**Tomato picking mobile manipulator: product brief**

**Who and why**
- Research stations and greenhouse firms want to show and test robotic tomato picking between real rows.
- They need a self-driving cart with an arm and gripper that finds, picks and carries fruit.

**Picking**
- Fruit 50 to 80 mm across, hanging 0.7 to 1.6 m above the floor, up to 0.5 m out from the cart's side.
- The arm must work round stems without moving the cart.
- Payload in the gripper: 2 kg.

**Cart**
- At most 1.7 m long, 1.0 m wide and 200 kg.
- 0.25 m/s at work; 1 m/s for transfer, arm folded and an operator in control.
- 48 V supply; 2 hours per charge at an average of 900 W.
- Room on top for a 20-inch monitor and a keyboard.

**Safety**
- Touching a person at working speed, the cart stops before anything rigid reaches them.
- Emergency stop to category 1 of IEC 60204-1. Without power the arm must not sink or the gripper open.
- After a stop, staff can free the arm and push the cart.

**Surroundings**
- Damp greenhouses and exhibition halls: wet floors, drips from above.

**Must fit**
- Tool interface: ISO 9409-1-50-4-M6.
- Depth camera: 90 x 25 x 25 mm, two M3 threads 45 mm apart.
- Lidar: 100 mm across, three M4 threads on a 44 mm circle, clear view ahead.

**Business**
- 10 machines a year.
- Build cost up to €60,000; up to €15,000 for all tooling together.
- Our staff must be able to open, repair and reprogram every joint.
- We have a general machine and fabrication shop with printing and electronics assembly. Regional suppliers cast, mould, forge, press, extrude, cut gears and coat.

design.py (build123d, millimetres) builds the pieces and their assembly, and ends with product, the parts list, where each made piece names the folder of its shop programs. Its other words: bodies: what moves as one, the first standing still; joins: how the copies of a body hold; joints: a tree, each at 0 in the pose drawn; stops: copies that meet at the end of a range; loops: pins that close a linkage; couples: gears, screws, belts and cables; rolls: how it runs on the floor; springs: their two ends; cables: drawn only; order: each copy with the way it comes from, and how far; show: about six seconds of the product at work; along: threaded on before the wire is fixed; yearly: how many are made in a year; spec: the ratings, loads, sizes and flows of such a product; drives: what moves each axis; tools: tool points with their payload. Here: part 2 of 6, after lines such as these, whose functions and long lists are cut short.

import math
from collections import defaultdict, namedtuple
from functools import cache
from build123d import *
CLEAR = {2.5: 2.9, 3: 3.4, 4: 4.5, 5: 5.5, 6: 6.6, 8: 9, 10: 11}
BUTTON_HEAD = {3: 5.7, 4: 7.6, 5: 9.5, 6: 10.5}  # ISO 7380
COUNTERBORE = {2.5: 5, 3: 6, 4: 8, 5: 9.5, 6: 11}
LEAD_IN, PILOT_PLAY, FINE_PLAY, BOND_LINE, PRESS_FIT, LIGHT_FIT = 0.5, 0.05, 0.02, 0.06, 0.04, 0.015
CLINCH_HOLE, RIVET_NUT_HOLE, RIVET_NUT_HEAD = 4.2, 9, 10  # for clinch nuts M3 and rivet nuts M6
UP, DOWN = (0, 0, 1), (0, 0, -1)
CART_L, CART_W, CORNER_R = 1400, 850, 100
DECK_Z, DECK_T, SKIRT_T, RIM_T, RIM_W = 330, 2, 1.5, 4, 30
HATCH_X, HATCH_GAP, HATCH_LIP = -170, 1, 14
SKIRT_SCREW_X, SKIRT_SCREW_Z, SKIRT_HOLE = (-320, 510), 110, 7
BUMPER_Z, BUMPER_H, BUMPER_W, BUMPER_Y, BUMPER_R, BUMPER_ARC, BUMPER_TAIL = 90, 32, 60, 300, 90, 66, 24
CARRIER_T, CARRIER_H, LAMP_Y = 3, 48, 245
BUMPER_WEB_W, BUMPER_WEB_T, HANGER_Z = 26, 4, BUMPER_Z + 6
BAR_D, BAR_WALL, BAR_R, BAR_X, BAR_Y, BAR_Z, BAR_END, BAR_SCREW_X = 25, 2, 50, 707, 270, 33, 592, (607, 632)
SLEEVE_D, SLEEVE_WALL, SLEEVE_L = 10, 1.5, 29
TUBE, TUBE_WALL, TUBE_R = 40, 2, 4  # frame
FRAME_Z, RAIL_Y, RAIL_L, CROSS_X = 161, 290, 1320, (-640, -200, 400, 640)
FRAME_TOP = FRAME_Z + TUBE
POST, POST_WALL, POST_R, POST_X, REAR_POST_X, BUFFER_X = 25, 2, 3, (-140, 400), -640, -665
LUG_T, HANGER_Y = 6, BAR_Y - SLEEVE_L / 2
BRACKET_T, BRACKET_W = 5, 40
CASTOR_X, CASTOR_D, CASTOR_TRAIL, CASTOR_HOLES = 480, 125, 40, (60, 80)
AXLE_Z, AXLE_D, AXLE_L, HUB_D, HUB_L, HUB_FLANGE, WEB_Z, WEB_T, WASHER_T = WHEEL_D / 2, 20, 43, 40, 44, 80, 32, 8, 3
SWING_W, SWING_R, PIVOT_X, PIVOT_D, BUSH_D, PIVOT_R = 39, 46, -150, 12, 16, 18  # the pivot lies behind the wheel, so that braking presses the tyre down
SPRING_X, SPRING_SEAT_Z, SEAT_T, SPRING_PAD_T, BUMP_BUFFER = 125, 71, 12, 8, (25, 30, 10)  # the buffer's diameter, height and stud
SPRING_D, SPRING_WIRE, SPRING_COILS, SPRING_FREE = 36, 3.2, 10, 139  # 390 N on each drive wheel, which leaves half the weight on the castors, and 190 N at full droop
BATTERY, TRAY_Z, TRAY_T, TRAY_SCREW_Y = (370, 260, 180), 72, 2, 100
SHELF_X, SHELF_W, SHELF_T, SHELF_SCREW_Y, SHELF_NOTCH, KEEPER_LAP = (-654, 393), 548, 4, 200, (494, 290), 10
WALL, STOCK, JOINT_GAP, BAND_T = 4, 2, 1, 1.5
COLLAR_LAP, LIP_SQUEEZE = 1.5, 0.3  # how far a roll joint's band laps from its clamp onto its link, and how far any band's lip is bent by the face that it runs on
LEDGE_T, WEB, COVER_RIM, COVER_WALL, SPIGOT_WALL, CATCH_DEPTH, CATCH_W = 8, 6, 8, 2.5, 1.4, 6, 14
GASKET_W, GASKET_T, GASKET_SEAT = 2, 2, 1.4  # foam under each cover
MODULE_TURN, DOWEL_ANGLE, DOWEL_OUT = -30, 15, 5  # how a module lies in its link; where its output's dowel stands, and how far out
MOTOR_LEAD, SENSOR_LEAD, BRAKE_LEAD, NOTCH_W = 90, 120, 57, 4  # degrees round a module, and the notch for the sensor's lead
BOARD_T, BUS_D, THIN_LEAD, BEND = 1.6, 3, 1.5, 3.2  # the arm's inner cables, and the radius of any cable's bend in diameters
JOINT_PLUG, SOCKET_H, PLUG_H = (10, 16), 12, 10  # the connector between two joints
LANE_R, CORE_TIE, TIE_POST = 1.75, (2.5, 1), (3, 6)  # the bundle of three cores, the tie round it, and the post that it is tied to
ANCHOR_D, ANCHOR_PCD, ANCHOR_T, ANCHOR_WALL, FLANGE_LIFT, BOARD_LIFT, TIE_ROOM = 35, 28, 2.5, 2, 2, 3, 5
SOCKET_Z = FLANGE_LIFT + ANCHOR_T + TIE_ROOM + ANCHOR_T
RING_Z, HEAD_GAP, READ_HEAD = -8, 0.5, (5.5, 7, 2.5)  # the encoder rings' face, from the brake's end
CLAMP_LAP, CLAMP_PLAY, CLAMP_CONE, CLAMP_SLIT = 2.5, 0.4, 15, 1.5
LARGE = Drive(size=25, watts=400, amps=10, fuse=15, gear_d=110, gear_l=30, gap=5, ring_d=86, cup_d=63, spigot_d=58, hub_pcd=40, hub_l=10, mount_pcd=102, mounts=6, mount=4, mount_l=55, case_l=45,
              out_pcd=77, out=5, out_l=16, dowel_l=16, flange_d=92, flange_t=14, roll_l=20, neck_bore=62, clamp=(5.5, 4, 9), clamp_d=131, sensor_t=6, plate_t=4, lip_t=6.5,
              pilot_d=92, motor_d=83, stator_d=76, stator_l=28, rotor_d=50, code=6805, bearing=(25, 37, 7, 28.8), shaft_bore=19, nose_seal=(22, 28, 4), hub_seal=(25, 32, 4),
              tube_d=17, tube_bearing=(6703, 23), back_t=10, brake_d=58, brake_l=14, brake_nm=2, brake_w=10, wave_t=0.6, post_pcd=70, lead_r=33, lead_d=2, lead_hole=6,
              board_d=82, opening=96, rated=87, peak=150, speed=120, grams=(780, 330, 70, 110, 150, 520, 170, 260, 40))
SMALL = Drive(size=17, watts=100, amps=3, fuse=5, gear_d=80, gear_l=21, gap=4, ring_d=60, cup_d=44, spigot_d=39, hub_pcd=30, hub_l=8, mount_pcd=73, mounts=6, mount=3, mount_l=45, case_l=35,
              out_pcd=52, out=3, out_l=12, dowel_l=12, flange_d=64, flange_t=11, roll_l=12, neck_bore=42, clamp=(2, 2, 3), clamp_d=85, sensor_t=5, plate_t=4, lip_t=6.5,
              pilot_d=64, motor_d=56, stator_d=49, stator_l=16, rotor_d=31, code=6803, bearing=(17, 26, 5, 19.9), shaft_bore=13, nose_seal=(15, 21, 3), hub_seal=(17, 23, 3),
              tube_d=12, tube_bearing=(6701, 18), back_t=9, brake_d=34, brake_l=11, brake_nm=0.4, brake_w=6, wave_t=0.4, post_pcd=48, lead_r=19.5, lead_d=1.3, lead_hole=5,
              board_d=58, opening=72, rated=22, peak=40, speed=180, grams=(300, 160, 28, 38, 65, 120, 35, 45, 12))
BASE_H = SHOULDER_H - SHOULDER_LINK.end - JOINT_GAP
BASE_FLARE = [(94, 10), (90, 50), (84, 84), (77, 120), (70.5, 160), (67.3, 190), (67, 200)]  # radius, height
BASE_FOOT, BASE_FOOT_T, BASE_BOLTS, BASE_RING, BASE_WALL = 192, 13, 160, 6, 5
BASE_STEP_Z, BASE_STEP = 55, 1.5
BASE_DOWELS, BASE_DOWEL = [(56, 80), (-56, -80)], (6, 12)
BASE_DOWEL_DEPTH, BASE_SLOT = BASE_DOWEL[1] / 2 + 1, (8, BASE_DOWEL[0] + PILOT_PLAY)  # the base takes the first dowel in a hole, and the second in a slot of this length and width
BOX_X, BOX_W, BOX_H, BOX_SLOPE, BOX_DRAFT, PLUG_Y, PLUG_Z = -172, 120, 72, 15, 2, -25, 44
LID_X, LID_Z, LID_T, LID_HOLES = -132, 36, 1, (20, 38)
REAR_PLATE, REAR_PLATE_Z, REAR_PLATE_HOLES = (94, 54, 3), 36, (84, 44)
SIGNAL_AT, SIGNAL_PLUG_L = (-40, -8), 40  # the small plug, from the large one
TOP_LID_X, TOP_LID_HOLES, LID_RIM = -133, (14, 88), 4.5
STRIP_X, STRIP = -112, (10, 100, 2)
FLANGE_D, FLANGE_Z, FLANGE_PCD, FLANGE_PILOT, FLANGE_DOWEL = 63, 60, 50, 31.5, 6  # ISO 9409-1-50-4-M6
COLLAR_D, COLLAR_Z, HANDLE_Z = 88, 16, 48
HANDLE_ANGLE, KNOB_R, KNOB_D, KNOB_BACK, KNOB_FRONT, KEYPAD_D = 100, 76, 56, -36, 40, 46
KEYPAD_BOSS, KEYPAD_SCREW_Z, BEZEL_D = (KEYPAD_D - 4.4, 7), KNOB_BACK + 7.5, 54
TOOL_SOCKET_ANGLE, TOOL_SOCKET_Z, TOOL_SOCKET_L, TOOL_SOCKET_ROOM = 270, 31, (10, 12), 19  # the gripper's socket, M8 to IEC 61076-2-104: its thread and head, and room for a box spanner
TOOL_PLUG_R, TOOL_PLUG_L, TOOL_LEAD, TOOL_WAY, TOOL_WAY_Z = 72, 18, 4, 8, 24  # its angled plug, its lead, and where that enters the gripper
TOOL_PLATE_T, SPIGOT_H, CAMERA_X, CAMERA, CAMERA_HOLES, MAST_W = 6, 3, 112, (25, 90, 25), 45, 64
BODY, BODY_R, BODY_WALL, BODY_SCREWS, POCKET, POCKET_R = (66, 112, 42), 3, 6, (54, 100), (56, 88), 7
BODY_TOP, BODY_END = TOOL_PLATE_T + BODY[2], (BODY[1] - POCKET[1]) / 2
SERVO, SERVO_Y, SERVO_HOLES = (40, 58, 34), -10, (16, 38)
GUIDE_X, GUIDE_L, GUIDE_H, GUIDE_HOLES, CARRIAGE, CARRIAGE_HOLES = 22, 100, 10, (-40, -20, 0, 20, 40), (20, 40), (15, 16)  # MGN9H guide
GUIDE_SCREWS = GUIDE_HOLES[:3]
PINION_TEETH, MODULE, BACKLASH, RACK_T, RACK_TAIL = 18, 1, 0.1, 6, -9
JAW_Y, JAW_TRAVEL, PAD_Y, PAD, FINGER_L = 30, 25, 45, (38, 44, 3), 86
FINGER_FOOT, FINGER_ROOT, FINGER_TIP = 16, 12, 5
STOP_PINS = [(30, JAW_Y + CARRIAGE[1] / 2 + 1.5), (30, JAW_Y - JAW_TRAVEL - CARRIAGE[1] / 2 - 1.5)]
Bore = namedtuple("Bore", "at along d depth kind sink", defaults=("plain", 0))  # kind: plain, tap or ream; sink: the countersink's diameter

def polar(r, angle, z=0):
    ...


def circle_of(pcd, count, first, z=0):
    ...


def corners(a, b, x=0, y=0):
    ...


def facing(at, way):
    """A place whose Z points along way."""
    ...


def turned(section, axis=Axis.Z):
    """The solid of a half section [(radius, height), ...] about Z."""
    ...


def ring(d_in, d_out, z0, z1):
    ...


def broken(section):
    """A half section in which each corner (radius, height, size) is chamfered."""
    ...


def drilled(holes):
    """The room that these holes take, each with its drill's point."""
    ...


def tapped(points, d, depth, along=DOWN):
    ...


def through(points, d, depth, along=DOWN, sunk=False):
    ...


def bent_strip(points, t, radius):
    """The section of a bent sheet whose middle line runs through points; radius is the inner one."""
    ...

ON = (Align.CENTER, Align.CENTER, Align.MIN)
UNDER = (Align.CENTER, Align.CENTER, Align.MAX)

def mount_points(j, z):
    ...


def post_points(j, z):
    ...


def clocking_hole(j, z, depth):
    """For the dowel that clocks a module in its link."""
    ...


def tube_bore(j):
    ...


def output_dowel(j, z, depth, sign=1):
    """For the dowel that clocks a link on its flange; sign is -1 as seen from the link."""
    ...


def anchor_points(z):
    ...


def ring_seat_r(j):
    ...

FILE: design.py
@cache
def make_read_head():
    with BuildPart() as head:
        Box(*READ_HEAD, align=ON)
    return head.part


@cache
def make_spacer(length):
    with BuildPart() as spacer:
        with BuildSketch():
            RegularPolygon(2.5, 6, major_radius=False)
        extrude(amount=length)
        Cylinder(1.5, 8, align=UNDER)
        with Locations((0, 0, length)):
            Cylinder(1.5, 7, align=UNDER, mode=Mode.SUBTRACT)
    return spacer.part


def board_hole(j):
    return tube_bore(j) + 1


SOCKETS = {  # on the back of a drive board, with their plugs: across, along the way that they face, height
    "Bus terminal": (7, 7, 7), "Minus terminal": (7, 7, 7), "Control socket": (8, 5, 9), "Motor terminal": (10.5, 7.6, 9), "Brake socket": (4.3, 5.5, 3.5), "Sensor socket": (5, 4.3, 3),
}
BUS_ANGLE, BUS_PITCH, BUS_PINS, MOTOR_PITCH = 321.5, 12.5, 5.9, 3.5
BUS_SCREWS = {"Bus terminal": (3, 3.2), "Minus terminal": (4, 4.3)}  # thread, and the board's hole under it: a plus lug doesn't go on the minus screw
Seat = namedtuple("Seat", "piece at faces")


def lead_rise(j, d):
    """The radius at which a lead passes the board's edge, so that it goes through the link's pilot with the module."""
    return (j.pilot_d - d) / 2 - 0.4


def board_seats(j):
    """Where each lead ends on a drive board: the piece, its middle, and the angle that it faces."""
    rim = j.board_d / 2
    at_edge = lambda piece, d, angle: Seat(piece, polar(min(lead_rise(j.kin, d) - BEND * d - 0.3, rim - 1.5) - SOCKETS[piece][1] / 2, angle), angle)
    bus = lambda piece, side: Seat(piece, tuple(Vector(rim - 8, side * BUS_PITCH / 2).rotate(Axis.Z, BUS_ANGLE)), BUS_ANGLE)
    return {"plus": bus("Bus terminal", -1), "minus": bus("Minus terminal", 1), "control in": Seat("Control socket", polar(ring_seat_r(j) - 3, 20), 20), "control out": Seat("Control socket", polar(rim - 6, 8), 98),
            "motor": at_edge("Motor terminal", j.lead_d, MOTOR_LEAD), "brake": at_edge("Brake socket", THIN_LEAD, BRAKE_LEAD), "sensor": at_edge("Sensor socket", THIN_LEAD, SENSOR_LEAD)}


def head_seats(j):
    """Under the board, one read head over each encoder ring."""
    return [Seat("Read head", polar(ring_seat_r(j) + out, angle), angle) for out, angle in ((-4, 335), (2.5, 15))]


@cache
def make_socket(name):
    """It faces +X. The ring lugs under a bus terminal's screw belong to their cables and aren't drawn."""
    across, along, height = SOCKETS[name]
    with BuildPart() as socket:
        if name in BUS_SCREWS:
            Box(along, across, height - 1.5, align=ON)
            with Locations((0, 0, height - 1.5)):
                Cylinder(BUTTON_HEAD[BUS_SCREWS[name][0]] / 2, 1.5, align=ON)
        else:
            Box(along, across, height, align=ON)
        if name == "Motor terminal":
            with Locations(*[(0, k * MOTOR_PITCH, height) for k in (-1, 0, 1)]):
                Cylinder(1.4, 1.5, align=UNDER, mode=Mode.SUBTRACT)
    return socket.part


@cache
def make_drive_board(j):
    """It is fitted turned over about X."""
    with BuildPart() as board:
        with BuildSketch():
            Circle(j.board_d / 2)
            Circle(board_hole(j) / 2, mode=Mode.SUBTRACT)
            with Locations(*[(x, -y) for x, y, _ in post_points(j, 0)]):
                Circle(1.6, mode=Mode.SUBTRACT)
            for s in (s for s in board_seats(j).values() if s.piece in BUS_SCREWS):
                with Locations(Pos(s.at[0], -s.at[1]) * Rot(0, 0, -s.faces)):
                    Circle(BUS_SCREWS[s.piece][1] / 2, mode=Mode.SUBTRACT)
                    with GridLocations(BUS_PINS, BUS_PINS, 2, 2):
                        Circle(0.9, mode=Mode.SUBTRACT)
        extrude(amount=BOARD_T)
    return board.part


# The cores twist only between two ties, one on the board's anchor and one on the flange's. At both the bundle runs along Z, and its post stands toward -X.
TIE_POST_X = -(LANE_R + BUS_D + TIE_POST[0]) / 2
BUNDLE_WAY, BOARD_ANCHOR_TURN, ANCHOR_ARM = 8, 30, 7


def board_anchor_feet(j):
    return [polar(j.post_pcd / 2, angle) for angle in (120, 240)]


@cache
def tie_post(z):
    with BuildPart() as post:
        with BuildSketch(Plane.XY.offset(z)):
            with Locations((TIE_POST_X, 0)):
                SlotOverall(*TIE_POST[::-1], rotation=90)
        extrude(amount=ANCHOR_T + TIE_ROOM)
    return post.part


@cache
def make_board_anchor(j):
    """Bridges the board's parts from two of its screws."""
    with BuildPart() as anchor:
        with BuildSketch(Plane.XY.offset(BOARD_LIFT)):
            Circle(BUNDLE_WAY / 2 + 3.5)
            for x, y, _ in board_anchor_feet(j):
                SlotCenterPoint((x / 2, y / 2), (x, y), ANCHOR_ARM)
            Circle(BUNDLE_WAY / 2, mode=Mode.SUBTRACT)
        extrude(amount=ANCHOR_T)
        add(tie_post(BOARD_LIFT))
        with Locations(*board_anchor_feet(j)):
            Cylinder(ANCHOR_ARM / 2, BOARD_LIFT, align=ON)
            Cylinder(CLEAR[3] / 2, BOARD_LIFT + ANCHOR_T, align=ON, mode=Mode.SUBTRACT)
    return anchor.part


@cache
def make_flange_anchor():
    """Stands over the cable bush, and holds the socket for the next joint's plug."""
    deck = FLANGE_LIFT + ANCHOR_T
    with BuildPart() as anchor:
        Cylinder(ANCHOR_D / 2, deck, align=ON)
        with BuildSketch(Plane.XY.offset(deck)):
            RectangleRounded(*(side + 2 * ANCHOR_WALL for side in JOINT_PLUG), 1.5)
        extrude(amount=SOCKET_Z + SOCKET_H - 4 - deck)
        with Locations((0, 0, deck)):
            Box(ANCHOR_D, JOINT_PLUG[1], TIE_ROOM, align=ON, mode=Mode.SUBTRACT)
        with Locations((0, 0, SOCKET_Z)):
            Box(*(side + 0.3 for side in JOINT_PLUG), SOCKET_H, align=ON, mode=Mode.SUBTRACT)
        Cylinder(tube_bore(LARGE) / 2 + 2.5, FLANGE_LIFT, align=ON, mode=Mode.SUBTRACT)
        Cylinder(BUNDLE_WAY / 2, SOCKET_Z, align=ON, mode=Mode.SUBTRACT)
        add(tie_post(FLANGE_LIFT))
        with Locations(*anchor_points(0)):
            Cylinder(CLEAR[3] / 2, deck, align=ON, mode=Mode.SUBTRACT)
    return anchor.part


@cache
def make_core_tie():
    """As pulled tight round three cores and their post; at A7 it is pulled on, round one."""
    (width, t), half = CORE_TIE, (TIE_POST[1] - TIE_POST[0]) / 2
    with BuildSketch() as bundle:
        Polygon((LANE_R, 0), (-LANE_R / 2, half), (TIE_POST_X, half), (TIE_POST_X, -half), (-LANE_R / 2, -half), align=None)
        offset(amount=BUS_D / 2)
    with BuildPart() as tie:
        with BuildSketch():
            add(bundle.sketch)
            offset(amount=t)
            with Locations((TIE_POST_X - TIE_POST[0] / 2, 0)):
                Rectangle(3.5, 4, align=(Align.MAX, Align.CENTER))
            add(bundle.sketch, mode=Mode.SUBTRACT)
        extrude(amount=width)
    return tie.part


@cache
def make_joint_connector(plug):
    """The socket, or the plug whose nose lies in it; one cut corner keys them. The sprung contacts whose grip holds it aren't drawn."""
    with BuildPart() as half:
        with BuildSketch():
            RectangleRounded(*JOINT_PLUG, 1)
        extrude(amount=PLUG_H if plug else -SOCKET_H)
        with BuildSketch() as nose:
            Rectangle(*(side - 2.4 for side in JOINT_PLUG))
            chamfer(nose.vertices().sort_by_distance(JOINT_PLUG)[0], 2)
        extrude(amount=-SOCKET_H / 2, mode=Mode.ADD if plug else Mode.SUBTRACT)
    return half.part


# ================================================================ links
def even(rows, step=12):
    """Rows at even steps, on curves that pass through the given ones and never overshoot them."""
    gaps = [b[0] - a[0] for a, b in zip(rows, rows[1:])]
    rates = [[(v - u) / h for u, v in zip(a, b)] for a, b, h in zip(rows, rows[1:], gaps)]
    slopes = [rates[0], *([2 * p * q / (p + q) if p * q > 0 else 0 for p, q in zip(a, b)] for a, b in zip(rates, rates[1:])), rates[-1]]
    count, out = round(sum(gaps) / step), []
    for i in range(count + 1):
        s, k = i * sum(gaps) / count, 0
        while k < len(gaps) - 1 and s > gaps[k]:
            s, k = s - gaps[k], k + 1
        t, h = s / gaps[k], gaps[k]
        out.append([(1 + 2 * t) * (1 - t) ** 2 * a + t * (1 - t) ** 2 * h * p + t * t * (3 - 2 * t) * b + t * t * (t - 1) * h * q for a, b, p, q in zip(rows[k], rows[k + 1], slopes[k], slopes[k + 1])])
    return out


def neck_sections(rows, wall=0):
    """Oval sections across X through rows (x, y0, y1, width), or those of the room inside a wall."""
    rows, sections = even(rows), []
    for k, (x, y0, y1, width) in enumerate(rows):
        a, b = rows[max(k - 1, 0)], rows[min(k + 1, len(rows) - 1)]
        low, high, side = (wall * math.hypot(1, (b[i] - a[i]) / (b[0] - a[0]) / share) for i, share in ((1, 1), (2, 1), (3, 2)))
        y0, y1, half = y0 + low, y1 - high, width / 2 - side
        points = [Vector(x, (y0 + y1) / 2 - (y1 - y0) / 2 * math.cos(i * math.pi / 8), half * math.sin(i * math.pi / 8)) for i in range(16)]
        sections.append(Face(Wire(Edge.make_spline(points, periodic=True, parameters=list(range(17))))))
    return sections


def barrel(k, start, wall=0):
    r, top = k.r - wall, k.top - wall
    with BuildPart() as part:
        with BuildSketch():
            with BuildLine():
                Polyline((0, top), (0, start), (-r, start), (-r, k.straight))
                Bezier((-r, k.straight), (-r, top), (0, top), weights=[1, k.full, 1])
            make_face()
        revolve(axis=Axis.Y)
    return part.part.solid()


def tube_r(k):
    return k.rows[-1][2]


def link_faces(k):
    """The machined faces of a link, each with Z out of the metal: where it houses a drive, where a drive turns it, and where its cover sits."""
    split, end = Plane((0, k.split, 0), (1, 0, 0), (0, -1, 0)), Plane((k.end, 0, 0), (0, 1, 0), (1, 0, 0))
    return {"housing": split if k.odd else end, "output": end if k.odd else split, "cover": Plane((0, k.seam, 0), (1, 0, 0), (0, 1, 0))}


def covered(k):
    """The size whose board, or whose flange screws, a link's cover lets a hand reach."""
    return k.held.kin if k.odd else k.driven


def opening(k):
    return covered(k).opening


def band_seat(k):
    return k.driven.clamp_d / 2 if k.odd else k.r - BAND_T


Cut = namedtuple("Cut", "name r_in r_out top bottom")  # a ring of metal that is milled from a face


def housing_cuts(j, reach):
    return [Cut("end face", 0, reach, 2 * STOCK, 0), Cut("drive seat", 0, j.gear_d / 2 + 0.5, 0, j.ledge_z), Cut("pilot", 0, j.pilot_d / 2, j.ledge_z, j.ledge_z - LEDGE_T - 1)]


def output_cuts(k):
    """A roll joint's link ends in a rim for the clamp; a pitch joint's takes its flange into a bore."""
    j, reach = k.driven, band_seat(k) + 6.5
    if not k.odd:
        return [Cut("end face", 0, reach, 2 * STOCK, 0), Cut("band seat", band_seat(k), reach, 0, -k.band), Cut("pilot", 0, j.flange_d / 2, 0, JOINT_GAP - j.flange_t)]
    face, r = JOINT_GAP - j.face_z, j.flange_d / 2
    return [Cut("end face", 0, reach, 2 * STOCK, face), Cut("clamp room", r, reach, face, -k.band), Cut("clamp groove", r - CLAMP_LAP, r + 1, JOINT_GAP - j.rim_z, -k.band),
            Cut("band seat", band_seat(k), reach, -k.band, -k.band - COLLAR_LAP), Cut("pilot", 0, j.neck_bore / 2, face, -j.flange_t)]


def link_cuts(k):
    j = k.driven
    cuts = {"housing": housing_cuts(k.held, k.r + 12 if k.odd else tube_r(k) + 6), "output": output_cuts(k),
            "cover": [Cut("cover face", 0, k.r + 2, 2 * STOCK, 0), Cut("opening", 0, opening(k) / 2, 0, -COVER_RIM - 1), Cut("catch groove", 0, opening(k) / 2 + 1.5, -CATCH_DEPTH, -COVER_RIM - 1)]}
    if not k.odd:
        seats = k.split - JOINT_GAP + j.flange_t + WEB - k.seam
        cuts["cover"].append(Cut("screw seats", 0, j.out_pcd / 2 + j.out + 0.2, seats + STOCK + 1, seats))
    return cuts


def milled(cut):
    """The room that a cut leaves; a pilot gets its lead-in."""
    mouth = [(cut.r_out, cut.top - LEAD_IN), (cut.r_out + LEAD_IN, cut.top)] if cut.name == "pilot" else [(cut.r_out, cut.top)]
    return turned([(cut.r_in, cut.top), (cut.r_in, cut.bottom), (cut.r_out, cut.bottom), *mouth])


def placed(plane, holes):
    return [h._replace(at=tuple(plane.from_local_coords(h.at)), along=tuple(plane.from_local_coords(h.along) - plane.origin)) for h in holes]


def ledge_holes(j, face):
    holes = tapped(mount_points(j, j.ledge_z), j.mount, LEDGE_T + 3) + clocking_hole(j, j.ledge_z, LEDGE_T + 1)
    return placed(Plane(face.location * Rot(0, 0, MODULE_TURN)), holes)


def link_holes(k):
    j, faces = k.driven, link_faces(k)
    if k.odd:
        driven = output_dowel(j, JOINT_GAP - j.face_z, j.dowel_l - j.face_z + 1, -1)
    else:
        driven = through(circle_of(j.out_pcd, 6, 30, JOINT_GAP - j.flange_t), j.out, WEB + 1) + output_dowel(j, JOINT_GAP - j.flange_t, WEB + 1, -1)
    return ledge_holes(k.held, faces["housing"]) + placed(faces["output"], driven)


def relief(k, z):
    """The room that the next link sweeps, from z over the pitch joint's face; its wall has draft both ways from the parting."""
    reach = link_cuts(k)["housing"][0].r_out
    with BuildPart() as room:
        for side in (-1, 0, 1):
            wall = reach + 4 * abs(side)
            with BuildSketch(Plane((0, k.split, side * reach), (1, 0, 0), DOWN)):
                Polygon((-reach, z), (wall + 0.65 * (z - 2 * STOCK), z), (wall + 0.65 * 46, 2 * STOCK + 46), (-reach, 2 * STOCK + 46), align=None)
        loft(ruled=True)
    return room.part


@cache
def link_skin(k):
    """Barrel and neck, blended, and longer than the link at each machined face."""
    with BuildPart() as skin:
        add(barrel(k, k.split - 45))
        loft(neck_sections(k.rows))
        fillet([e for e in skin.edges().filter_by(GeomType.BSPLINE) if 1 < e.center().X < k.r + 1 and e.length > 3], k.blend)
        if k.odd:
            add(relief(k, 2 * STOCK), mode=Mode.SUBTRACT)
        else:
            add(link_faces(k)["output"] * ring(0, 2 * link_cuts(k)["output"][0].r_out, 2 * STOCK, 50), mode=Mode.SUBTRACT)
    return skin.part.solid()


def ledge(j, outside):
    return ring(j.pilot_d - 2 * STOCK, 2 * outside, j.ledge_z - LEDGE_T, j.ledge_z + STOCK)


def web_hole(k):
    return k.driven.neck_bore / 2 - STOCK if k.odd else k.driven.out_pcd / 2 - 8


@cache
def link_room(k):
    """The hollow of a link as cast: an even wall, with a ledge for the drive, a ring for the output flange and a rim for the cover."""
    j, faces, floor = k.driven, link_faces(k), JOINT_GAP - k.driven.flange_t
    back, bore = floor - WEB - STOCK, j.flange_d / 2 - STOCK
    with BuildPart() as room:
        add(barrel(k, k.split - 6, WALL))
        loft(neck_sections(k.rows, WALL + 0.2))
        add(faces["housing"] * ledge(k.held, k.r - 1.5 if k.odd else tube_r(k) + 2), mode=Mode.SUBTRACT)
        if k.odd:
            add(faces["output"] * ring(2 * web_hole(k), 2 * tube_r(k), -k.band - WEB, 8), mode=Mode.SUBTRACT)
        else:
            add(faces["output"] * turned([(bore, 8), (k.r - 1.5, 8), (k.r - 1.5, back), (web_hole(k), back), (web_hole(k), floor + STOCK), (bore, floor + STOCK)]), mode=Mode.SUBTRACT)
        add(faces["cover"] * ring(0, 2 * k.r - 2, -COVER_RIM, 40), mode=Mode.SUBTRACT)
        add(faces["cover"] * ring(0, opening(k) - 2 * STOCK, -COVER_RIM - 2, 6))
    return room.part.solid()


@cache
def make_link(k):
    faces = link_faces(k)
    with BuildPart() as link:
        add(link_skin(k))
        split(bisect_by=faces["cover"], keep=Keep.BOTTOM)
        split(bisect_by=faces["output" if k.odd else "housing"], keep=Keep.BOTTOM)
        add(link_room(k), mode=Mode.SUBTRACT)
        for face, cuts in link_cuts(k).items():
            for cut in cuts:
                add(faces[face] * milled(cut), mode=Mode.SUBTRACT)
        add(drilled(link_holes(k)), mode=Mode.SUBTRACT)
    return link.part


@cache
def make_cover(k):
    """The dome of a link, with a seat for its gasket and a thin spigot whose four barbs snap behind the rim; a blade in its notch levers it off."""
    face, r = link_faces(k)["cover"], opening(k) / 2 - 0.2
    tip, barb = -CATCH_DEPTH - 2.6, -CATCH_DEPTH - 0.05
    with BuildPart() as catches:
        add(turned([(r - 0.5, tip + 0.5), (r, tip + 0.5), (r + 0.6, barb - 0.4), (r + 0.6, barb), (r - 0.5, barb)]))
        with BuildSketch(Plane.XY.offset(-CATCH_DEPTH - 3)):
            Rectangle(3 * r, 3 * r)
            Rectangle(3 * r, CATCH_W, rotation=45, mode=Mode.SUBTRACT)
            Rectangle(CATCH_W, 3 * r, rotation=45, mode=Mode.SUBTRACT)
        extrude(amount=CATCH_DEPTH, mode=Mode.SUBTRACT)
        add(turned([(r - SPIGOT_WALL, tip), (r - 0.3, tip), (r, tip + 0.5), (r, 0.5), (r - SPIGOT_WALL, 0.5)]))
    with BuildPart() as hollow:
        add(barrel(k, k.split, COVER_WALL))
        add(face * ring(2 * (r - SPIGOT_WALL), 2 * k.r, -60, COVER_WALL), mode=Mode.SUBTRACT)
    with BuildPart() as cover:
        add(barrel(k, k.split))
        split(bisect_by=face, keep=Keep.TOP)
        add(hollow.part, mode=Mode.SUBTRACT)
        add(face * catches.part)
        add(face * ring(2 * r, opening(k) + 2 * GASKET_W + 0.6, 0, GASKET_SEAT), mode=Mode.SUBTRACT)
        with BuildSketch(face):
            with Locations((r + GASKET_W + 1.5, 0)):
                Rectangle(k.r, 8, align=(Align.MIN, Align.CENTER))
        extrude(amount=1, mode=Mode.SUBTRACT)
    return cover.part


@cache
def make_cover_gasket(j):
    with BuildPart() as gasket:
        add(ring(j.opening, j.opening + 2 * GASKET_W, 0, GASKET_T))
    return gasket.part


# ================================================================ arm base
BASE_TOP = Plane.XY.offset(BASE_H)
BOX_REAR = Plane((BOX_X + PLUG_Z * math.tan(math.radians(BOX_SLOPE)), PLUG_Y, PLUG_Z), (0, -1, 0), (-math.cos(math.radians(BOX_SLOPE)), 0, math.sin(math.radians(BOX_SLOPE))))
REAR_PLATE_AT = (PLUG_Y, (REAR_PLATE_Z - PLUG_Z) / math.cos(math.radians(BOX_SLOPE)))  # from the plug, on the box's rear
BOX_SIDE = Plane((LID_X, -BOX_W / 2 + LID_Z * math.tan(math.radians(BOX_DRAFT)), LID_Z), (1, 0, 0), (0, -math.cos(math.radians(BOX_DRAFT)), math.sin(math.radians(BOX_DRAFT))))


def base_body(wall, z0):
    """The flared column and the connector box behind it, from z0 up; with a wall, the room inside them."""
    flare = [(r - wall, z) for r, z in BASE_FLARE]
    with BuildPart() as box:
        for z in (z0, BOX_H - wall):
            rear, half = BOX_X + wall + z * math.tan(math.radians(BOX_SLOPE)), BOX_W / 2 - wall - z * math.tan(math.radians(BOX_DRAFT))
            with BuildSketch(Plane.XY.offset(z)):
                with Locations((rear, 0)):
                    Rectangle(-rear, 2 * half, align=(Align.MIN, Align.CENTER))
        loft(ruled=True)
        fillet([e for e in box.edges() if e.center().Z > z0 + 1 and e.center().X < -1], 9 - wall)
    with BuildPart() as body:
        with BuildSketch(Plane.XZ):
            with BuildLine():
                Spline(*flare)
                Polyline(flare[-1], (0, flare[-1][1]), (0, z0), (flare[0][0] + 0.5, z0), flare[0])
            make_face()
        revolve()
        add(box.part)
    return body.part.solid()


@cache
def base_skin():
    with BuildPart() as skin:
        with BuildSketch(Plane.XY.offset(-STOCK)):
            RectangleRounded(BASE_FOOT, BASE_FOOT, 14)
        extrude(amount=BASE_FOOT_T + STOCK, taper=2)
        add(base_body(0, -STOCK))
        add(turned(broken([(0, 0), (BASE_FLARE[0][0] + BASE_STEP, 0), (BASE_FLARE[1][0] + BASE_STEP, BASE_STEP_Z, 1), (0, BASE_STEP_Z)])))
        split(bisect_by=BASE_TOP.offset(STOCK), keep=Keep.BOTTOM)
    return skin.part.solid()


@cache
def base_room():
    with BuildPart() as room:
        add(base_body(BASE_WALL, -2 * STOCK))
        add(BASE_TOP * ledge(LARGE, BASE_FLARE[3][0]), mode=Mode.SUBTRACT)
    return room.part.solid()


def base_cuts():
    r = BASE_FLARE[-1][0]
    return housing_cuts(LARGE, r + 6) + [Cut("ring seat", r - BAND_T, r + 5, 0, -BASE_RING)]


def base_bolts():
    return [(x, y, BASE_FOOT_T) for x, y in corners(BASE_BOLTS, BASE_BOLTS)]


def base_dowel_holes():
    return [Bore((*BASE_DOWELS[0], 0), UP, BASE_DOWEL[0], BASE_DOWEL_DEPTH, "ream")]


def base_slot(grow=0):
    """It points at the first dowel, so it clocks the base and leaves the dowels' distance free."""
    (x0, y0), (x1, y1) = BASE_DOWELS
    with BuildSketch() as slot:
        with Locations((x1, y1)):
            SlotOverall(*(size + 2 * grow for size in BASE_SLOT), rotation=math.degrees(math.atan2(y0 - y1, x0 - x1)))
    return slot.sketch


def base_holes():
    rear = tapped([(0, 0, 0)], 20, BASE_WALL + 3) + tapped([(*SIGNAL_AT, 0)], 12, BASE_WALL + 3) + tapped([(x, y, 0) for x, y in corners(*REAR_PLATE_HOLES, *REAR_PLATE_AT)], 3, BASE_WALL + 2)
    top = tapped([(x, y, BOX_H) for x, y in corners(*TOP_LID_HOLES, TOP_LID_X)], 3, BASE_WALL + 2) + [Bore((x, 0, BOX_H), DOWN, d, BASE_WALL + 1) for x, d in ((TOP_LID_X, 14), (STRIP_X, 6))]
    return (ledge_holes(LARGE, BASE_TOP) + through(base_bolts(), 10, BASE_FOOT_T + 1) + base_dowel_holes() + placed(BOX_REAR, rear) + top
            + placed(BOX_SIDE, tapped([(x, y, 0) for x, y in corners(*LID_HOLES)], 3, BASE_WALL + 2) + [Bore((0, 0, 0), DOWN, 14, BASE_WALL + 1)]))


@cache
def make_arm_base():
    with BuildPart() as base:
        add(base_skin())
        split(bisect_by=Plane.XY, keep=Keep.TOP)
        add(base_room(), mode=Mode.SUBTRACT)
        for cut in base_cuts():
            add(BASE_TOP * milled(cut), mode=Mode.SUBTRACT)
        add(drilled(base_holes()), mode=Mode.SUBTRACT)
        extrude(base_slot(), amount=BASE_DOWEL_DEPTH, mode=Mode.SUBTRACT)
        extrude(base_slot(LEAD_IN), amount=LEAD_IN, taper=45, mode=Mode.SUBTRACT)
    return base.part


@cache
def make_service_lid(holes):
    with BuildPart() as lid:
        with BuildSketch():
            RectangleRounded(holes[0] + 2 * LID_RIM, holes[1] + 2 * LID_RIM, 3)
            with Locations(*corners(*holes)):
                Circle(CLEAR[3] / 2, mode=Mode.SUBTRACT)
        extrude(amount=LID_T)
    return lid.part


@cache
def make_status_light():
    """Its lead leaves through a stem."""
    with BuildPart() as light:
        Box(*STRIP, align=ON)
        chamfer(light.edges().group_by(Axis.Z)[-1], 0.8)
        Cylinder(2.9, BASE_WALL + 1, align=UNDER)
    return light.part


@cache
def make_connector_plate():
    """Covers the rear of the connector box; the arm's plug lies at the origin."""
    with BuildPart() as plate:
        with BuildSketch():
            with Locations(REAR_PLATE_AT):
                RectangleRounded(*REAR_PLATE[:2], 4)
            Circle(10.25, mode=Mode.SUBTRACT)
            with Locations(SIGNAL_AT):
                Circle(6.25, mode=Mode.SUBTRACT)
            with Locations(*corners(*REAR_PLATE_HOLES, *REAR_PLATE_AT)):
                Circle(CLEAR[3] / 2, mode=Mode.SUBTRACT)
        extrude(amount=REAR_PLATE[2])
    return plate.part


@cache
def make_cable_tie(r):
    """A tie round a link or the guard bar, with an eye on its +X side for a lead."""
    with BuildPart() as tie:
        with BuildSketch():
            Circle(r + 1)
            with Locations((r + 3.6, 0)):
                Circle(3.6)
                Circle(2.5, mode=Mode.SUBTRACT)
            Circle(r, mode=Mode.SUBTRACT)
        extrude(amount=3.6)
    return tie.part


# ================================================================ wrist flange and handle
def tool_flange_section():
    j, bore, shoulder = SMALL, SMALL.neck_bore / 2, JOINT_GAP + SMALL.band
    return broken([(bore, j.face_z, LEAD_IN), (j.flange_d / 2, j.face_z, 0.3), (j.flange_d / 2, shoulder), (j.clamp_d / 2, shoulder), (j.clamp_d / 2, shoulder + COLLAR_LAP),
                   (COLLAR_D / 2, shoulder + COLLAR_LAP), (COLLAR_D / 2, COLLAR_Z, 0.3), (FLANGE_D / 2, COLLAR_Z),
                   (FLANGE_D / 2, FLANGE_Z, LEAD_IN), (FLANGE_PILOT / 2, FLANGE_Z, LEAD_IN), (FLANGE_PILOT / 2, FLANGE_Z - 6), (12, FLANGE_Z - 6), (12, FLANGE_Z - 16), (bore, FLANGE_Z - 16)])

TOOL_GROOVE = (SMALL.flange_d - 2 * CLAMP_LAP, SMALL.rim_z, JOINT_GAP + SMALL.band)  # for the clamp: diameter, from, to
HANDLE_SCREW_Z, HANDLE_LEAD_Z = 30, 27


def tool_flange_holes():
    sides = [Bore(polar(FLANGE_D / 2, a, HANDLE_SCREW_Z), polar(-1, a), 3, 12, "tap") for a in (HANDLE_ANGLE + 120, HANDLE_ANGLE + 240)]
    lead = Bore(polar(FLANGE_D / 2, HANDLE_ANGLE, HANDLE_LEAD_Z), polar(-1, HANDLE_ANGLE), 6, 12)
    dowel = Bore((FLANGE_PCD / 2, 0, FLANGE_Z), DOWN, FLANGE_DOWEL, 7, "ream")
    clocking = output_dowel(SMALL, SMALL.face_z, SMALL.dowel_l - SMALL.face_z + 1)[0]._replace(along=UP)
    socket = Bore(polar(FLANGE_D / 2, TOOL_SOCKET_ANGLE, TOOL_SOCKET_Z), polar(-1, TOOL_SOCKET_ANGLE), 12, 13, "tap")
    return tapped(circle_of(FLANGE_PCD, 4, 45, FLANGE_Z), 6, 12) + sides + [lead, socket, dowel, clocking]


@cache
def make_tool_flange():
    with BuildPart() as flange:
        add(turned(tool_flange_section()))
        add(ring(TOOL_GROOVE[0], COLLAR_D, *TOOL_GROOVE[1:]), mode=Mode.SUBTRACT)
        add(drilled(tool_flange_holes()), mode=Mode.SUBTRACT)
    return flange.part


def knob(wall):
    r, front = KNOB_D / 2 - wall, KNOB_FRONT - wall
    with BuildPart() as part:
        with BuildSketch(Plane.XZ):
            with BuildLine():
                Polyline((0, front), (0, KNOB_BACK), (r, KNOB_BACK), (r, KNOB_BACK + 12))
                Bezier((r, KNOB_BACK + 12), (r, KNOB_BACK + 40), (r - 4, front), (r - 12, front), (0, front))
            make_face()
        revolve()
    return Pos(KNOB_R, 0, 0) * part.part.solid()


@cache
def make_handle():
    """The collar round the tool flange, and the knob that carries the keypad; the knob lies toward +X."""
    with BuildPart() as handle:
        with BuildSketch(Plane.XZ):
            with BuildLine():
                Polyline((FLANGE_D / 2 + 3, HANDLE_Z), (0, HANDLE_Z), (0, COLLAR_Z), (COLLAR_D / 2, COLLAR_Z))
                Bezier((COLLAR_D / 2, COLLAR_Z), (COLLAR_D / 2, HANDLE_Z - 6), (FLANGE_D / 2 + 3, HANDLE_Z))
            make_face()
        revolve()
        for x, width, z0, z1 in ((20, 68, 17, 45), (46, 50, 17, 41), (KNOB_R, 36, 15, 36)):
            with BuildSketch(Plane.YZ.offset(x)):
                with Locations((0, (z0 + z1) / 2)):
                    Ellipse(width / 2, (z1 - z0) / 2)
        loft()
        add(knob(0))
        add(knob(KNOB_D / 2 - KEYPAD_D / 2 + 2), mode=Mode.SUBTRACT)
        add(Pos(KNOB_R, 0, 0) * ring(0, KEYPAD_D + 0.4, KNOB_BACK, KNOB_BACK + 4), mode=Mode.SUBTRACT)
        Cylinder(FLANGE_D / 2 + 0.2, 2 * HANDLE_Z + 2, mode=Mode.SUBTRACT)
        add(facing((0, 0, HANDLE_LEAD_Z), (1, 0, 0)) * ring(0, 8, 0, KNOB_R - 4), mode=Mode.SUBTRACT)
        add(facing((0, 0, TOOL_SOCKET_Z), polar(1, TOOL_SOCKET_ANGLE - HANDLE_ANGLE)) * ring(0, TOOL_SOCKET_ROOM, 0, COLLAR_D), mode=Mode.SUBTRACT)
        add(facing((KNOB_R, 0, KEYPAD_SCREW_Z), (0, -1, 0)) * ring(0, CLEAR[3], 0, KNOB_D / 2 + 1), mode=Mode.SUBTRACT)
        add(facing((KNOB_R, 0, KEYPAD_SCREW_Z), (0, -1, 0)) * ring(0, BUTTON_HEAD[3] + 0.8, KNOB_D / 2 - 1, KNOB_D / 2 + 1), mode=Mode.SUBTRACT)
        for angle in (120, 240):
            add(facing((0, 0, HANDLE_SCREW_Z), polar(1, angle)) * turned([(0, 0), (1.7, 0), (1.7, 37), (3, 37), (3, 50), (0, 50)]), mode=Mode.SUBTRACT)
    return handle.part


KEYPAD_HOLES = tapped([(0, KEYPAD_BOSS[0] / 2, KNOB_BACK + 4 - KEYPAD_SCREW_Z)], 3, 6, (0, -1, 0))


@cache
def make_keypad():
    with BuildPart() as keypad:
        Cylinder(KEYPAD_D / 2, 4.5, align=ON)
        Cylinder(KEYPAD_BOSS[0] / 2, KEYPAD_BOSS[1], align=UNDER)
        add(drilled(KEYPAD_HOLES), mode=Mode.SUBTRACT)
        with Locations((0, 0, 4.5)):
            with PolarLocations(14, 4):
                Cylinder(4, 0.6, align=ON)
            Cylinder(5.5, 0.6, align=ON)
    return keypad.part


@cache
def make_keypad_bezel():
    with BuildPart() as bezel:
        add(turned(broken([(KEYPAD_D / 2, 4), (BEZEL_D / 2, 4), (BEZEL_D / 2, 5.5, 1), (KEYPAD_D / 2 - 1, 5.5), (KEYPAD_D / 2 - 1, 4.5), (KEYPAD_D / 2, 4.5)])))
    return bezel.part


@cache
def make_tool_socket():
    thread, head = TOOL_SOCKET_L
    with BuildPart() as socket:
        with BuildSketch():
            RegularPolygon(6.5, 6, major_radius=False)
        extrude(amount=head)
        Cylinder(6, thread, align=UNDER)
        with Locations((0, 0, head)):
            Cylinder(4, 7, align=UNDER, mode=Mode.SUBTRACT)
    return socket.part


@cache
def make_tool_plug():
    """From the socket's face; its lead leaves toward +X. It is pushed in, and holds by its seal's grip."""
    elbow = TOOL_PLUG_R - FLANGE_D / 2 - TOOL_SOCKET_L[1]
    with BuildPart() as plug:
        add(turned([(0, -6), (4, -6), (4, 0), (5.5, 0), (5.5, 10), (5, 10), (5, elbow + 5), (0, elbow + 5)]))
        add(facing((0, 0, elbow), (1, 0, 0)) * turned([(0, 0), (4, 0), (4, 10), (3, TOOL_PLUG_L), (0, TOOL_PLUG_L)]))
    return plug.part


# ================================================================ gripper: Z along the tool from the flange, the camera toward +X
def tool_plate_outline():
    with BuildSketch() as outline:
        Rectangle(BODY[0], BODY[1])
        Rectangle(CAMERA_X + 10, MAST_W, align=(Align.MIN, Align.CENTER))
        fillet(outline.vertices(), 7)
    return outline.sketch


def body_screws(z):
    """At three of the gripper's corners: the wrist handle stands behind the fourth, where no driver gets in."""
    return [(x, y, z) for x, y in corners(*BODY_SCREWS) if x > 0 or y < 0]


def tool_plate_holes():
    t = TOOL_PLATE_T
    return (through(circle_of(FLANGE_PCD, 4, 45, t), 6, t + 1, sunk=True) + through(body_screws(0), 4, t + 1, UP, sunk=True)
            + through([(CAMERA_X, side * CAMERA_HOLES / 2, t) for side in (-1, 1)], 3, t + 1) + [Bore((FLANGE_PCD / 2, 0, t), DOWN, FLANGE_DOWEL + 0.1, t + 1)])


@cache
def make_tool_plate():
    with BuildPart() as plate:
        extrude(tool_plate_outline(), TOOL_PLATE_T)
        Cylinder((FLANGE_PILOT - PILOT_PLAY) / 2, SPIGOT_H, align=UNDER)
        chamfer(plate.edges().sort_by(Axis.Z)[0], LEAD_IN)
        add(drilled(tool_plate_holes()), mode=Mode.SUBTRACT)
    return plate.part


def both_jaws(points):
    return [(side * x, side * y) for side in (1, -1) for x, y in points]


def body_counterbores():
    """Where, for which screw and how deep the heads lie in the gripper's front."""
    return [(corners(*SERVO_HOLES, y=SERVO_Y), 2.5, 3)]


def gripper_body_holes():
    z = BODY_TOP
    lead = Bore((0, -BODY[1] / 2, TOOL_WAY_Z), (0, 1, 0), TOOL_WAY, BODY_END + 1)
    return (tapped(body_screws(TOOL_PLATE_T), 4, 10, UP) + [lead] + through([(x, y, z) for x, y in corners(*SERVO_HOLES, y=SERVO_Y)], 2.5, BODY_WALL + 1)
            + tapped([(x, y, z) for x, y in both_jaws([(GUIDE_X, y) for y in GUIDE_SCREWS])], 3, BODY_WALL + 1.5)
            + [Bore((x, y, z), DOWN, 3, 5, "ream") for x, y in both_jaws(STOP_PINS)] + [Bore((0, 0, z), DOWN, 10, BODY_WALL + 1)])


@cache
def make_gripper_body():
    with BuildPart() as body:
        with BuildSketch(Plane.XY.offset(TOOL_PLATE_T)):
            RectangleRounded(BODY[0], BODY[1], BODY_R)
        extrude(amount=BODY[2])
        with BuildSketch(Plane.XY.offset(TOOL_PLATE_T)):
            RectangleRounded(*POCKET, POCKET_R)
        extrude(amount=BODY[2] - BODY_WALL, mode=Mode.SUBTRACT)
        for points, d, depth in body_counterbores():
            with Locations(*[(x, y, BODY_TOP) for x, y in points]):
                Cylinder(COUNTERBORE[d] / 2, depth, align=UNDER, mode=Mode.SUBTRACT)
        add(drilled(gripper_body_holes()), mode=Mode.SUBTRACT)
    return body.part


def servo_holes():
    return tapped([(x, y, 0) for x, y in corners(*SERVO_HOLES, y=SERVO_Y)], 2.5, 5)


@cache
def make_servo():
    with BuildPart() as servo:
        with Locations((0, SERVO_Y, 0)):
            Box(*SERVO, align=UNDER)
        fillet(servo.edges().filter_by(Axis.Z), 3)
        Cylinder(4.95, 3, align=ON)
        add(ring(0, 6.06, -12, 3), mode=Mode.SUBTRACT)
        add(drilled(servo_holes()), mode=Mode.SUBTRACT)
    return servo.part


@cache
def make_servo_shaft():
    with BuildPart() as shaft:
        add(ring(0, 6, -11.9, BODY_WALL + GUIDE_H + RACK_T))
        with Locations((0, 3, BODY_WALL + 1)):
            Box(6, 1, 20, align=ON, mode=Mode.SUBTRACT)
    return shaft.part


PINION_HUB, SET_SCREW_Z = 8, -4


def pinion_blank_section():
    tip = MODULE * (PINION_TEETH + 2) / 2
    return broken([(3.015, RACK_T, 0.3), (tip, RACK_T), (tip, 0), (7, 0), (7, -PINION_HUB, 0.3), (3.015, -PINION_HUB, 0.3)])


def pinion_holes():
    return [Bore((0, 7, SET_SCREW_Z), (0, -1, 0), 4, 6, "tap")]


@cache
def make_pinion():
    pitch, angle = MODULE * PINION_TEETH / 2, math.radians(20)
    base, root, tip = pitch * math.cos(angle), pitch - 1.25 * MODULE, pitch + MODULE
    involute = lambda r: math.tan(math.acos(base / r)) - math.acos(base / r)
    half = lambda r: math.degrees((math.pi * MODULE / 2 - BACKLASH) / (2 * pitch) + involute(pitch) - involute(r))
    radii = [base + (tip - base) * k / 4 for k in range(5)]
    with BuildPart() as pinion:
        with BuildSketch():
            with BuildLine():
                for k in range(PINION_TEETH):
                    a, b = k * 360 / PINION_TEETH, (k + 1) * 360 / PINION_TEETH
                    Line(polar(root, a - half(base)), polar(base, a - half(base)))
                    Spline(*[polar(r, a - half(r)) for r in radii])
                    ThreePointArc(polar(tip, a - half(tip)), polar(tip, a), polar(tip, a + half(tip)))
                    Spline(*[polar(r, a + half(r)) for r in radii[::-1]])
                    Line(polar(base, a + half(base)), polar(root, a + half(base)))
                    ThreePointArc(polar(root, a + half(base)), polar(root, (a + b) / 2), polar(root, b - half(base)))
            make_face()
        extrude(amount=RACK_T)
        Cylinder(7, PINION_HUB, align=UNDER)
        add(turned(pinion_blank_section()), mode=Mode.INTERSECT)
        add(drilled(pinion_holes()), mode=Mode.SUBTRACT)
    return pinion.part


@cache
def make_guide_rail():
    with BuildPart() as rail:
        Box(9, GUIDE_L, 6.5, align=ON)
        with Locations((-4.5, 0, 4), (4.5, 0, 4)):
            Box(1.6, GUIDE_L, 1.5, align=ON, mode=Mode.SUBTRACT)
        with Locations(*[(0, y, 6.5) for y in GUIDE_HOLES]):
            CounterBoreHole(CLEAR[3] / 2, COUNTERBORE[3] / 2, 3.5)
    return rail.part


def carriage_holes():
    return tapped([(x, y, GUIDE_H) for x, y in corners(*CARRIAGE_HOLES)], 3, 4)


@cache
def make_carriage():
    with BuildPart() as carriage:
        with Locations((0, 0, 2)):
            Box(*CARRIAGE, GUIDE_H - 2, align=ON)
        Box(9.08, CARRIAGE[1], 6.54, align=ON, mode=Mode.SUBTRACT)
        with Locations((-4.5, 0, 4.04), (4.5, 0, 4.04)):
            Box(1.52, CARRIAGE[1], 1.42, align=ON)
        add(drilled(carriage_holes()), mode=Mode.SUBTRACT)
    return carriage.part


RACK_LINE = MODULE * PINION_TEETH / 2
RACK_GAPS = [k * math.pi * MODULE for k in range(-2, 12)]


def rack_outline():
    """The blank of a jaw's rack, where it stands with the gripper open."""
    tip, back, head = RACK_LINE - MODULE, GUIDE_X + CARRIAGE[0] / 2 + 1, JAW_Y + CARRIAGE[1] / 2
    with BuildSketch() as outline:
        Polygon((tip, RACK_TAIL), (back, RACK_TAIL), (back, head), (tip, head), align=None)
    return outline.sketch


def rack_holes():
    return through([(x, y, RACK_T) for x, y in corners(*CARRIAGE_HOLES, GUIDE_X, JAW_Y)], 3, RACK_T + 1)


@cache
def make_rack():
    slope, half = math.tan(math.radians(20)), math.pi * MODULE / 4 + BACKLASH / 2
    with BuildPart() as rack:
        extrude(rack_outline(), RACK_T)
        with BuildSketch():
            with Locations(*[(RACK_LINE, y) for y in RACK_GAPS]):
                Polygon(*[(x, side * (half - x * slope)) for x, side in ((-MODULE, -1), (1.25 * MODULE, -1), (1.25 * MODULE, 1), (-MODULE, 1))], align=None)
        extrude(amount=RACK_T, mode=Mode.SUBTRACT)
        add(drilled(rack_holes()), mode=Mode.SUBTRACT)
    return rack.part


@cache
def make_finger():
    back, inner = PAD_Y + PAD[2] + FINGER_ROOT, PAD_Y + PAD[2]
    with BuildPart() as finger:
        with BuildSketch():
            with Locations((GUIDE_X, (JAW_Y - 13 + back) / 2)):
                RectangleRounded(24, back - JAW_Y + 13, 2)
            with Locations(*corners(*CARRIAGE_HOLES, GUIDE_X, JAW_Y)):
                Circle(CLEAR[3] / 2, mode=Mode.SUBTRACT)
        extrude(amount=FINGER_FOOT)
        with BuildSketch(Plane.XZ.offset(-back)) as blade:
            w, knee = PAD[0] / 2 + 1, FINGER_L - PAD[1] - 2
            Polygon((GUIDE_X - 10, 3), (GUIDE_X + 10, 3), (GUIDE_X + 10, FINGER_FOOT + 8), (w, knee), (w, FINGER_L), (-w, FINGER_L), (-w, knee), (GUIDE_X - 10, FINGER_FOOT + 4), align=None)
            fillet([v for v in blade.vertices() if v.Y > 5], 4)
        extrude(amount=FINGER_ROOT, dir=(0, -1, 0))
        with BuildSketch(Plane.YZ):
            Polygon((back, FINGER_FOOT + 14), (back, FINGER_L), (inner + FINGER_TIP, FINGER_L), align=None)
        extrude(amount=2 * GUIDE_X, both=True, mode=Mode.SUBTRACT)
    return finger.part


@cache
def make_pad():
    with BuildPart() as pad:
        with BuildSketch():
            RectangleRounded(PAD[0], PAD[1], 4)
        extrude(amount=PAD[2])
    return pad.part


def camera_holes():
    return tapped([(0, side * CAMERA_HOLES / 2, 0) for side in (-1, 1)], 3, 5, UP)


@cache
def make_camera():
    with BuildPart() as camera:
        with BuildSketch():
            RectangleRounded(CAMERA[0], CAMERA[1], 10)
        extrude(amount=CAMERA[2] - 1)
        add(drilled(camera_holes()), mode=Mode.SUBTRACT)
    return camera.part


@cache
def make_camera_glass():
    with BuildPart() as glass:
        with BuildSketch(Plane.XY.offset(CAMERA[2] - 1)):
            RectangleRounded(CAMERA[0] - 3, CAMERA[1] - 3, 9)
        extrude(amount=1)
        with Locations(*[(0, y, CAMERA[2]) for y in (-32, -17, 5, 32)]):
            Cylinder(4.5, 0.5, align=UNDER, mode=Mode.SUBTRACT)
    return glass.part


# ================================================================ frame
def box_tube(plane, side, wall, r, length):
    with BuildPart() as tube:
        with BuildSketch(plane):
            RectangleRounded(side, side, r)
            RectangleRounded(side - 2 * wall, side - 2 * wall, r - wall, mode=Mode.SUBTRACT)
        extrude(amount=length)
    return tube.part


CROSS_L = 2 * RAIL_Y - TUBE
RAIL_HOLES = [Bore((SPRING_X, 0, -TUBE / 2), UP, 8, TUBE_WALL + 1)]  # room for the tip of the buffer's stud
CROSS_HOLES = [Bore((0, side * y, TUBE / 2), DOWN, RIVET_NUT_HOLE, TUBE_WALL + 1, "plain", RIVET_NUT_HEAD) for y in (TRAY_SCREW_Y, SHELF_SCREW_Y) for side in (-1, 1)]  # those without a nut are vents
RIM_Z, REAR_TOP = DECK_Z - DECK_T - RIM_T, DECK_Z - DECK_T - HATCH_LIP - HATCH_GAP
POST_L, REAR_POST_L = RIM_Z - FRAME_TOP, REAR_TOP - RIM_T - FRAME_TOP
POST_HOLES = [Bore((POST / 2, 0, 50), (-1, 0, 0), 4, POST_WALL + 1)]


@cache
def make_rail():
    with BuildPart() as rail:
        add(box_tube(Plane.YZ.offset(-RAIL_L / 2), TUBE, TUBE_WALL, TUBE_R, RAIL_L))
        add(drilled(RAIL_HOLES), mode=Mode.SUBTRACT)
    return rail.part


@cache
def make_cross_tube():
    with BuildPart() as tube:
        add(box_tube(Plane.XZ.offset(-CROSS_L / 2), TUBE, TUBE_WALL, TUBE_R, CROSS_L))
        add(drilled(CROSS_HOLES), mode=Mode.SUBTRACT)
    return tube.part


@cache
def make_post(length):
    with BuildPart() as post:
        add(box_tube(Plane.XY, POST, POST_WALL, POST_R, length))
        add(drilled(POST_HOLES), mode=Mode.SUBTRACT)
    return post.part


@cache
def make_castor_pad():
    with BuildPart() as pad:
        with BuildSketch():
            RectangleRounded(CASTOR_HOLES[0] + 26, CASTOR_HOLES[1] + 26, 6)
            with Locations(*corners(*CASTOR_HOLES)):
                Circle(CLEAR[8] / 2, mode=Mode.SUBTRACT)
        extrude(amount=LUG_T)
    return pad.part


LUG_HOLES = [Bore((0, 0, LUG_T), DOWN, PIVOT_D + 0.2, LUG_T + 1)]


@cache
def make_pivot_lug():
    with BuildPart() as lug:
        with BuildSketch():
            Circle(PIVOT_R + 2)
            Rectangle(2 * PIVOT_R + 4, FRAME_Z + 28 - AXLE_Z, align=(Align.CENTER, Align.MIN))
        extrude(amount=LUG_T)
        add(drilled(LUG_HOLES), mode=Mode.SUBTRACT)
    return lug.part


SPRING_PAD_HOLES = tapped([(0, 0, 0)], 6, SPRING_PAD_T + 2, UP)


@cache
def make_spring_pad():
    with BuildPart() as pad:
        with BuildSketch():
            RectangleRounded(56, SPRING_D + 2, 6)
        extrude(amount=SPRING_PAD_T)
        add(drilled(SPRING_PAD_HOLES), mode=Mode.SUBTRACT)
    return pad.part


SKIRT_IN = CART_W / 2 - SKIRT_T
BRACKET_HOLES = tapped([(0, SKIRT_IN, SKIRT_SCREW_Z)], 5, BRACKET_T + 2, (0, -1, 0))


@cache
def make_skirt_bracket():
    y, z = SKIRT_IN - BRACKET_T / 2, FRAME_TOP + BRACKET_T / 2
    with BuildPart() as bracket:
        extrude(Plane.YZ * bent_strip([(RAIL_Y - 12, z), (y, z), (y, SKIRT_SCREW_Z - 16)], BRACKET_T, 6), BRACKET_W / 2, both=True)
        add(drilled(BRACKET_HOLES), mode=Mode.SUBTRACT)
    return bracket.part


CARRIER_X = CART_L / 2 - CORNER_R + BUMPER_R
HANGER_HOLES = tapped([(x, BAR_Z, LUG_T) for x in BAR_SCREW_X], 6, LUG_T + 2)


@cache
def make_hanger(front):
    """Carries a bumper; the front ones reach down to the guard bar. X is the cart's, Y is up."""
    back, nose, low = CROSS_X[-1] - 15, CARRIER_X - CARRIER_T, HANGER_Z
    foot = [(back, BAR_Z + 30), (BAR_END + 3, BAR_Z + 13), (BAR_END + 3, BAR_Z - 13), (back + 25, BAR_Z - 13), (back + 30, low)] if front else [(back, low)]
    with BuildPart() as hanger:
        with BuildSketch():
            Polygon((back + 30, FRAME_Z), (back, FRAME_Z), *foot, (nose, low), (nose, low + 36), align=None)
        extrude(amount=LUG_T)
        if front:
            add(drilled(HANGER_HOLES), mode=Mode.SUBTRACT)
    return hanger.part


def bumper_band(inner, t):
    """The plan of a strip that follows the cart's front, with corners of this radius."""
    r, turn = inner + t / 2, math.radians(BUMPER_ARC)
    x, y = CART_L / 2 - CORNER_R + r, BUMPER_Y + r * math.tan(turn / 2)
    tail = r * math.tan(turn / 2) + BUMPER_TAIL
    end = (x - tail * math.sin(turn), y + tail * math.cos(turn))
    return bent_strip([(end[0], -end[1]), (x, -y), (x, y), end], t, inner)


@cache
def make_bumper_carrier():
    with BuildPart() as carrier:
        extrude(Plane.XY.offset(BUMPER_Z) * bumper_band(BUMPER_R - CARRIER_T, CARRIER_T), CARRIER_H, dir=UP)
    return carrier.part


@cache
def make_bumper_web():
    """Lies flat behind the carrier and makes a tee of it."""
    with BuildPart() as web:
        extrude(bumper_band(BUMPER_R - CARRIER_T - BUMPER_WEB_W, BUMPER_WEB_W), BUMPER_WEB_T, dir=UP)
    return web.part


@cache
def make_safety_edge():
    """It stands 30 ahead of the guard bar and of all else that is rigid. From 0.25 m/s the cart needs 26, on a wet floor too: 5 to switch the edge, 5 in the 20 ms of relay and drive,
    and 16 to brake. Backward on a wet floor it needs 34 of the rear edge's 45."""
    centre = Vector(CART_L / 2 - CORNER_R, BUMPER_Y)
    outside = lambda p: math.hypot(p.X - centre.X, max(abs(p.Y) - centre.Y, 0)) > BUMPER_R + BUMPER_W - 1
    with BuildPart() as edge:
        extrude(Plane.XY.offset(BUMPER_Z) * bumper_band(BUMPER_R, BUMPER_W), BUMPER_H, dir=UP)
        fillet([e for e in edge.edges().filter_by(Plane.XY) if outside(e @ 0.5)], 14)
    return edge.part


@cache
def make_lamp():
    with BuildPart() as lamp:
        Box(10, 76, 14, align=(Align.MIN, Align.CENTER, Align.MIN))
        fillet(lamp.edges().filter_by(Axis.Y).group_by(Axis.X)[-1], 4)
    return lamp.part


BAR_HOLES = [Bore((x, side * (BAR_Y + BAR_D / 2), 0), (0, -side, 0), SLEEVE_D, BAR_D + 1) for x in BAR_SCREW_X for side in (-1, 1)]


@cache
def make_guard_bar():
    with BuildPart() as bar:
        with BuildLine():
            FilletPolyline((BAR_END, -BAR_Y), (BAR_X, -BAR_Y), (BAR_X, BAR_Y), (BAR_END, BAR_Y), radius=BAR_R)
        with BuildSketch(Plane((BAR_END, -BAR_Y, 0), z_dir=(1, 0, 0))):
            Circle(BAR_D / 2)
            Circle(BAR_D / 2 - BAR_WALL, mode=Mode.SUBTRACT)
        sweep()
        add(drilled(BAR_HOLES), mode=Mode.SUBTRACT)
    return bar.part


@cache
def make_bar_sleeve():
    with BuildPart() as sleeve:
        add(ring(SLEEVE_D - 2 * SLEEVE_WALL, SLEEVE_D, 0, SLEEVE_L))
    return sleeve.part


# ================================================================ running gear
SWING_Y = RAIL_Y - SWING_W / 2
SEAT_TOP = SPRING_SEAT_Z - AXLE_Z
